Hand-over after the visit to a components maker that supplies gripper parts to builders of moulding-machine robots.

They need a vacuum suction cup pad. It is the soft wearing part at the end of a robot vacuum gripper that lifts fresh plastic mouldings out of the machine. Operators change it on the line, so it must go on and off with the holder's own screw and nothing else. They expect to make 20,000 a year.

What it must do:
- Carry 2.1 kg on a level face at 66.7 kPa of vacuum, with a factor of four. They rate pads on the area inside the rim.
- Work on a smooth, airtight patch 48 mm across. The robot places the pad within 2 mm.
- Take hold of faces up to 2.5 degrees out of square.
- Draw the work in by no more than 6 mm.
- Stand no more than 15 mm off the holder when free.
- Weigh no more than 8 g, as several ride on a fast arm.
- Touch mouldings at up to 120 °C, dry and clean, without leaving dark marks.

What it must fit:
- The holder has a flat, round seat 24 mm across, with an M6 thread in the middle.
- The holder's hollow M6 screw comes through from the work side. Its head is 10 mm across and 2.5 mm high, and its air hole is 3 mm. When tight, it stops with the underside of the head 4.8 mm from the seat.
- The joint must be airtight, and the head must never touch the work.

The customer has rubber presses of several kinds, injection machines for plastics and rubber, extrusion, die cutting, turning and milling, and its own toolroom. Outside firms supply compounds, pressed and cast metal parts, springs, bonding and coating.

**Design reasoning**

**How much rim the load needs**

The load is 2.1 × 9.81 = 20.6 N. With the factor of four, the pad must theoretically pull 82.4 N. At 66.7 kPa that takes 82.4 / 0.0667 = 1,235 mm², a circle 39.7 mm across. I choose a 40 mm rim, which gives 83.8 N.

The patch sets the upper limit. At 48 mm across and with 2 mm of placing error each way, the pad may spread to 44 mm. A conical lip grows as it is pressed flat, so this has to be checked on the flattened pad. A 36 mm rim pulls only 67.9 N, a factor of 3.3. A 44 mm rim with the same cone spreads to more than 45 mm and can overhang the patch.

**One plain skirt, not a bellows**

A bellows follows uneven work well, but little travel is needed here. A face 2.5 degrees out of square differs by 39 × sin 2.5° = 1.7 mm across the sealing edge. Even a bellows that used the whole 6 mm of permitted draw would gain only 2 mm over a plain skirt 4 mm deep. In exchange it brings undercuts in the mould and a hold that sways sideways.

So the cup is a single cone, 4 mm deep, round a flat floor. A 2 mm depth would leave only 0.3 mm beyond the tilt. A 6 mm depth would use up all the permitted draw before the rubber has compressed at all.

**Rubber clamped directly by the screw**

A steel plate bonded into the back would spread the screw's force. A disc 20 mm across and 1 mm thick with a 6 mm hole weighs 2.2 g and displaces about 0.3 g of rubber. That takes the pad from 5.4 g to about 7.3 g, close to the 8 g limit. It also adds a second piece and a bond that has to survive heat.

I let the rubber do the work. The pad is one piece, and the holder's screw clamps it through a stepped bore.

**Silicone for heat and clean faces**

Black nitrile rubber can mark the mouldings and ages quickly at 120 °C. Polyurethane resists wear better but softens too much at that heat. Unpigmented silicone bears the temperature and has no carbon black to leave behind. I choose a tear-resistant grade of about 50 Shore A, soft enough to seal and firm enough to be clamped.

**The stack under the screw head**

The screw stops 4.8 mm from the seat. I leave 5.7 mm of rubber between the counterbore's shoulder and the back, so it is squeezed by 0.9 / 5.7 = 16%. If moulding moves that thickness by 0.2 mm either way, the squeeze stays between 13 and 19%. This ring is the air seal to the holder. The 6 mm bore only locates on the screw's shank.

The counterbore is 11 mm across, the standard diameter for M6, which leaves 0.5 mm round the head. It is 3.3 mm deep, so the floor lies 9 mm above the back. The tightened head reaches 4.8 + 2.5 = 7.3 mm, or 1.7 mm below the free floor.

Some of that gap goes when the screw is tightened. If the floor sinks with the shoulder by the full 0.9 mm, 0.8 mm remains over the head. The vacuum takes little more, because the work and the pad pull on each other. Only the counterbore's area presses the hub onto the seat, 95 mm² × 0.0667 = 6.3 N. On the 357 mm² ring of rubber round it, with a modulus near 2 MPa, that shortens 9 mm by under 0.1 mm. This is an estimate to be tested.

The pull of the load reaches the screw through the shoulder. Between the bore's rounded mouth, 6.6 mm across, and the edge of the head there are 44 mm² of flat. The load adds at most 20.6 / 44 = 0.47 MPa there, on top of roughly 0.16 × 2 = 0.3 MPa from the squeeze. Whether the hot rubber bears that for long is to be tested. At the full theoretical pull the load alone would be 83.8 / 44 = 1.9 MPa, close to the rubber's modulus, so the head may start to pull through. If a pull test confirms it, the pad needs a firmer grade or the steel plate after all.

**A skirt that bends easily at the edge and springs back from the root**

The cone rises at 25 degrees from a 22 mm floor to a sealing edge 39 mm across. The skirt is about 2.4 mm thick at its blended root and 0.9 mm at the edge. Bending stiffness goes with the cube of thickness, so the edge gives first and settles on the work, while the root returns the lip. An R1.5 blend relieves the corner where the skirt leaves the hub.

Laid flat, the 8.5 mm of radial cone becomes 9.4 mm. The sealing edge grows from 39 to about 40.8 mm, a stretch of under 5%, which is small for silicone. The outside of the rim reaches about 41.3 mm.

The hub is 24 mm across under the skirt, slightly wider than the floor. Once the floor has landed, any further push by the robot therefore goes straight through the hub to the holder's seat. The floor is the stop that ends the draw.

On flat work, a plain floor could close off the air path before the outer part of the cup is empty. Then only the counterbore would be sure to pull, 6.3 N against a load of 20.6 N, and the moulding could drop. So six air channels run from the counterbore across the floor and out into the cone. They are 2 mm wide and 0.6 mm deep in the floor, 7.2 mm² together, which matches the screw's 3 mm hole. They end on a 32 mm circle, with 1.0 mm of skirt left under them, and the smooth cone beyond makes the seal.

By estimate the channels stay open. Even if the full 83.8 N bore on the 212 mm² of floor between them, that is 0.40 MPa, and they would lose 0.6 × 0.40 / 2 = 0.12 mm of their depth. Where the skirt under them is thinnest, the outside air bends it in by about 0.02 mm.

**Moulding without a seam on the seal**

The pad is compression moulded in a single cavity that opens along its axis. At an assumed five minutes a cycle, 20,000 pads take about 1,670 press hours, which nearly fills a single shift on one press. Injecting liquid silicone is faster, but a few hours of a second shift cover any shortfall, and compression leaves no gate mark.

The process shapes the pad in three places:
- **Parting line.** The halves part at the rim's outer diameter, below a 0.5 mm bevel. A 0.3 mm upright band finishes the rim there. Flash stays off the sealing edge.
- **Hub.** It has 1 degree of draft to leave the lower half, and an R0.5 foot.
- **Core pin.** The upper half carries the cup, the ribs that form the air channels, and the stepped pin. The bore and counterbore have no draft, because the soft rubber strips off the pin.

**Fitting, air and changing**

The pad has no hose, cable or bought part of its own. Air leaves through the screw's 3 mm hole, and the gripper supplies the vacuum.

To fit a pad, the operator checks the lip for nicks and passes the screw through from the cup side. The R0.3 mouth at the shoulder leads it in. The back goes on the seat, and the screw is tightened to its stop without twisting the rubber. A check that the head lies below the floor and a leak test finish the job. Removal is the reverse.

**Check against the brief**

- **2.1 kg with a factor of four:** met on rim area, where the factor is 83.8 / 20.6 = 4.07. On the free sealing edge it is 3.9, and about 4.2 once the lip lies flat. Actual pull-off, with the shoulder's grip under the screw head, is to be tested.
- **48 mm patch with 2 mm placing error:** met, 41.3 mm flattened against 44 mm.
- **2.5 degrees out of square:** there is room, 1.7 of 4 mm. Sealing at that angle is to be tested.
- **Draw of 6 mm:** met by estimate. The cup gives 4 mm, the floor may sink 0.9 mm under the screw and vacuum adds about 0.1 mm, which makes 5.0 mm.
- **Free height of 15 mm:** met, 13 mm.
- **Mass of 8 g:** met by estimate, 4.8 cm³ × 1.12 g/cm³ = 5.4 g.
- **120 °C and no dark marks:** the material suits both, as silicone serves to about 200 °C and this grade has no carbon black. To be tested on the customer's mouldings.
- **Holder and screw:** the sizes fit, with a flat back 22.8 mm across on the 24 mm seat and an 11 mm counterbore for the 10 mm head. That the head never touches the work is not met for very thin mouldings until the trial below has settled its depth. Airtightness is to be tested, and so is the gap over the head under vacuum and the robot's push.
- **Changed with the holder's screw alone:** met.
- **20,000 a year:** to be tested. One shift is enough only if the five-minute cycle holds, with little to spare.

I accept some weak spots. Silicone stands oil and abrasion poorly, so the lip is a wearing part. On upright faces the pad holds by friction, and I would halve the load there.

Very thin work may be drawn into the counterbore. The thinnest moulding must be tried there before release, as hot and soft as it leaves the machine, and if it reaches the head, the head has to lie deeper, for which the free height leaves 2 mm. How much deeper is for that trial to show. The model doesn't have this change yet: its counterbore is still 3.3 mm deep.

design.py (build123d, millimetres) builds the pieces and their assembly, and ends with product, the parts list, where each made piece names the folder of its shop programs. Its other words: bodies: what moves as one, the first standing still; order: each copy with the way it comes from, and how far; show: about six seconds of the product at work; stands: false if it is held, hung or bolted down; mounted: what a wall, door or bench holds; part_of: the larger machine; limbs: a latch, tab or flap that bends as part of its piece; carries: the load of its use; yearly: how many are made in a year; spec: the ratings, loads, sizes and flows of such a product; tools: tool points with their payload.

FILE: design.py
"""Flat vacuum pad, 40 mm: one moulding of translucent silicone, lying on the back of its hub."""

import math

from build123d import *


# Lip and cup
RIM_D = 40
HEIGHT = 13
RIM_BEVEL = 0.5  # falls outward at 45 degrees from the sealing edge
RIM_LAND = 0.3  # upright band below the bevel
CUP_DEPTH = 4  # the lip's stroke, until the floor meets the work
FLOOR_D = 22

# Air channels, from the counterbore across the floor and out into the cone
CHANNELS = 6
CHANNEL_W = 2
CHANNEL_DEPTH = 0.6  # along the pad's axis
CHANNEL_END_D = 32  # the cone beyond stays smooth, to seal

# Hub; its back is flat and seals on the holder's seat
HUB_D = 24  # under the skirt
HUB_DRAFT = 1  # degrees
HUB_HEIGHT = 7  # up to the skirt's underside
ROOT_R = 1.5  # blend from hub to skirt
FOOT_R = 0.5

# Air passage, and seat of the holder's hollow M6 pad screw, which is sold with the holder.
# A head of 10 x 2.5 lies sunk, and a screw shoulder 4.8 long squeezes the rubber under it by 13 to 19%
COUNTERBORE_D = 11  # the diameter of DIN 974-1 for M6
COUNTERBORE_DEPTH = 3.3  # for a low head only
COUNTERBORE_R = 0.3
BORE_D = 6  # locates on the M6 shank, without sealing on it; runs plain through to the back
MOUTH_R = 0.3  # where the bore leaves the shoulder: leads the screw in from the cup side
LEAD_IN = 0.5  # at the back of the bore

FLOOR_Z = HEIGHT - CUP_DEPTH
SHOULDER_Z = FLOOR_Z - COUNTERBORE_DEPTH
SEAL_D = RIM_D - 2 * RIM_BEVEL
RIM_Z = HEIGHT - RIM_BEVEL
FOOT_D = HUB_D - 2 * HUB_HEIGHT * math.tan(math.radians(HUB_DRAFT))

VACUUM_KPA = 66.7
SAFETY = 4
WORKING_LOAD = round(VACUUM_KPA / 1000 * math.pi * RIM_D**2 / 4 / SAFETY)

# The skirt bends where it leaves the hub, so that the unbroken lip can tilt onto work that isn't square to it
LIP_TILT = 3  # degrees each way, about any diameter
SKIRT_Z = FLOOR_Z + 0.05  # the skirt bends from just above the floor


def circle_at(part, diameter, z):
    """The circular edge of that diameter at that height."""
    return [e for e in part.edges().filter_by(GeomType.CIRCLE) if math.dist((2 * e.radius, e.arc_center.Z), (diameter, z)) < 0.01]


def make_pad():
    with BuildPart() as pad:
        # Hub, and the skirt that tapers from its root to the lip
        with BuildSketch(Plane.XZ):
            with BuildLine():
                Polyline(
                    (0, 0),
                    (FOOT_D / 2, 0),
                    (HUB_D / 2, HUB_HEIGHT),
                    (RIM_D / 2, RIM_Z - RIM_LAND),
                    (RIM_D / 2, RIM_Z),
                    (SEAL_D / 2, HEIGHT),
                    (FLOOR_D / 2, FLOOR_Z),
                    (0, FLOOR_Z),
                    close=True,
                )
            make_face()
        revolve(axis=Axis.Z)
        fillet(circle_at(pad, HUB_D, HUB_HEIGHT), ROOT_R)
        fillet(circle_at(pad, FOOT_D, 0), FOOT_R)

        # Stepped bore: the screw's head lies sunk below the floor
        with Locations((0, 0, FLOOR_Z)):
            CounterBoreHole(BORE_D / 2, COUNTERBORE_D / 2, COUNTERBORE_DEPTH)
        fillet(circle_at(pad, COUNTERBORE_D, FLOOR_Z) + circle_at(pad, COUNTERBORE_D, SHOULDER_Z), COUNTERBORE_R)
        fillet(circle_at(pad, BORE_D, SHOULDER_Z), MOUTH_R)
        chamfer(circle_at(pad, BORE_D, 0), LEAD_IN)

        # Air channels: flat work on the floor can't shut off the cone
        end_z = FLOOR_Z + CUP_DEPTH * (CHANNEL_END_D - FLOOR_D) / (SEAL_D - FLOOR_D)
        for i in range(CHANNELS):
            turn = 2 * math.pi * i / CHANNELS
            with BuildSketch(Plane(origin=(0, 0, 0), x_dir=(math.cos(turn), math.sin(turn), 0), z_dir=(math.sin(turn), -math.cos(turn), 0))):
                with BuildLine():
                    Polyline(
                        (0, FLOOR_Z - CHANNEL_DEPTH),
                        (FLOOR_D / 2, FLOOR_Z - CHANNEL_DEPTH),
                        (CHANNEL_END_D / 2, end_z - CHANNEL_DEPTH),
                        (CHANNEL_END_D / 2, HEIGHT),
                        (0, HEIGHT),
                        close=True,
                    )
                make_face()
            extrude(amount=CHANNEL_W / 2, both=True, mode=Mode.SUBTRACT)
    return pad.part


if __name__ == "__main__":
    pad = make_pad()
    assembly = Compound(children=[
        Location((0, 0, 0)) * pad,  # Pad-1
    ])

product = {
    "name": "Flat silicone vacuum pad, 40 mm",
    "yearly": 20000,
    "part_of": "robot vacuum gripper",
    "pieces": {"Pad": {"folder": "pad", "material": "silicone", "finish": "#eee0c8 translucent silicone"}},
    "bodies": {"pad": ["Pad-1"]},
    "limbs": [{
        "name": "lip tilt",
        "of": "Pad-1",
        "box": [[-RIM_D, -RIM_D, SKIRT_Z], [RIM_D, RIM_D, HEIGHT + 1]],
        "at": [0, 0, FLOOR_Z],
        "axis": [0, 1, 0],
        "range": [-LIP_TILT, LIP_TILT],
    }],
    "show": [
        {"move": {"lip tilt": LIP_TILT}, "seconds": 1},  # the lip settles on a slanted workpiece
        {"move": {"lip tilt": LIP_TILT}, "seconds": 1},  # vacuum holds it
        {"move": {"lip tilt": 0}, "seconds": 1},  # vented, the lip springs back
        {"move": {"lip tilt": -LIP_TILT}, "seconds": 1},  # the next one slants the other way
        {"move": {"lip tilt": -LIP_TILT}, "seconds": 1},
        {"move": {"lip tilt": 0}, "seconds": 1},
    ],
    "order": [{"put": ["Pad-1"]}],
    "tools": [{"on": "Pad-1", "at": [0, 0, HEIGHT], "payload_kg": round(WORKING_LOAD / 9.81, 1)}],
    # The workpiece pulls away from the hub; in use the cup mostly faces down
    "carries": [{"on": ["Pad-1"], "newtons": WORKING_LOAD, "way": [0, 0, 1]}],
    # Loose, it stands on its hub; in use the gripper's holder and screw carry it at the stepped bore
    "stands": False,
    "mounted": ["Pad-1"],
    # No drives or electrics: the vacuum comes from the gripper's ejector, through the bore
    "spec": {
        "size": [RIM_D, RIM_D, HEIGHT],
        "grams": 5.4,
        # The pad's own passage; the hollow screw narrows it to about 3 mm in use
        "flows": [{"of": "air", "bar": -VACUUM_KPA / 100, "in": [0, 0, FLOOR_Z - 1], "out": [0, 0, 1], "bore": BORE_D}],
    },
}
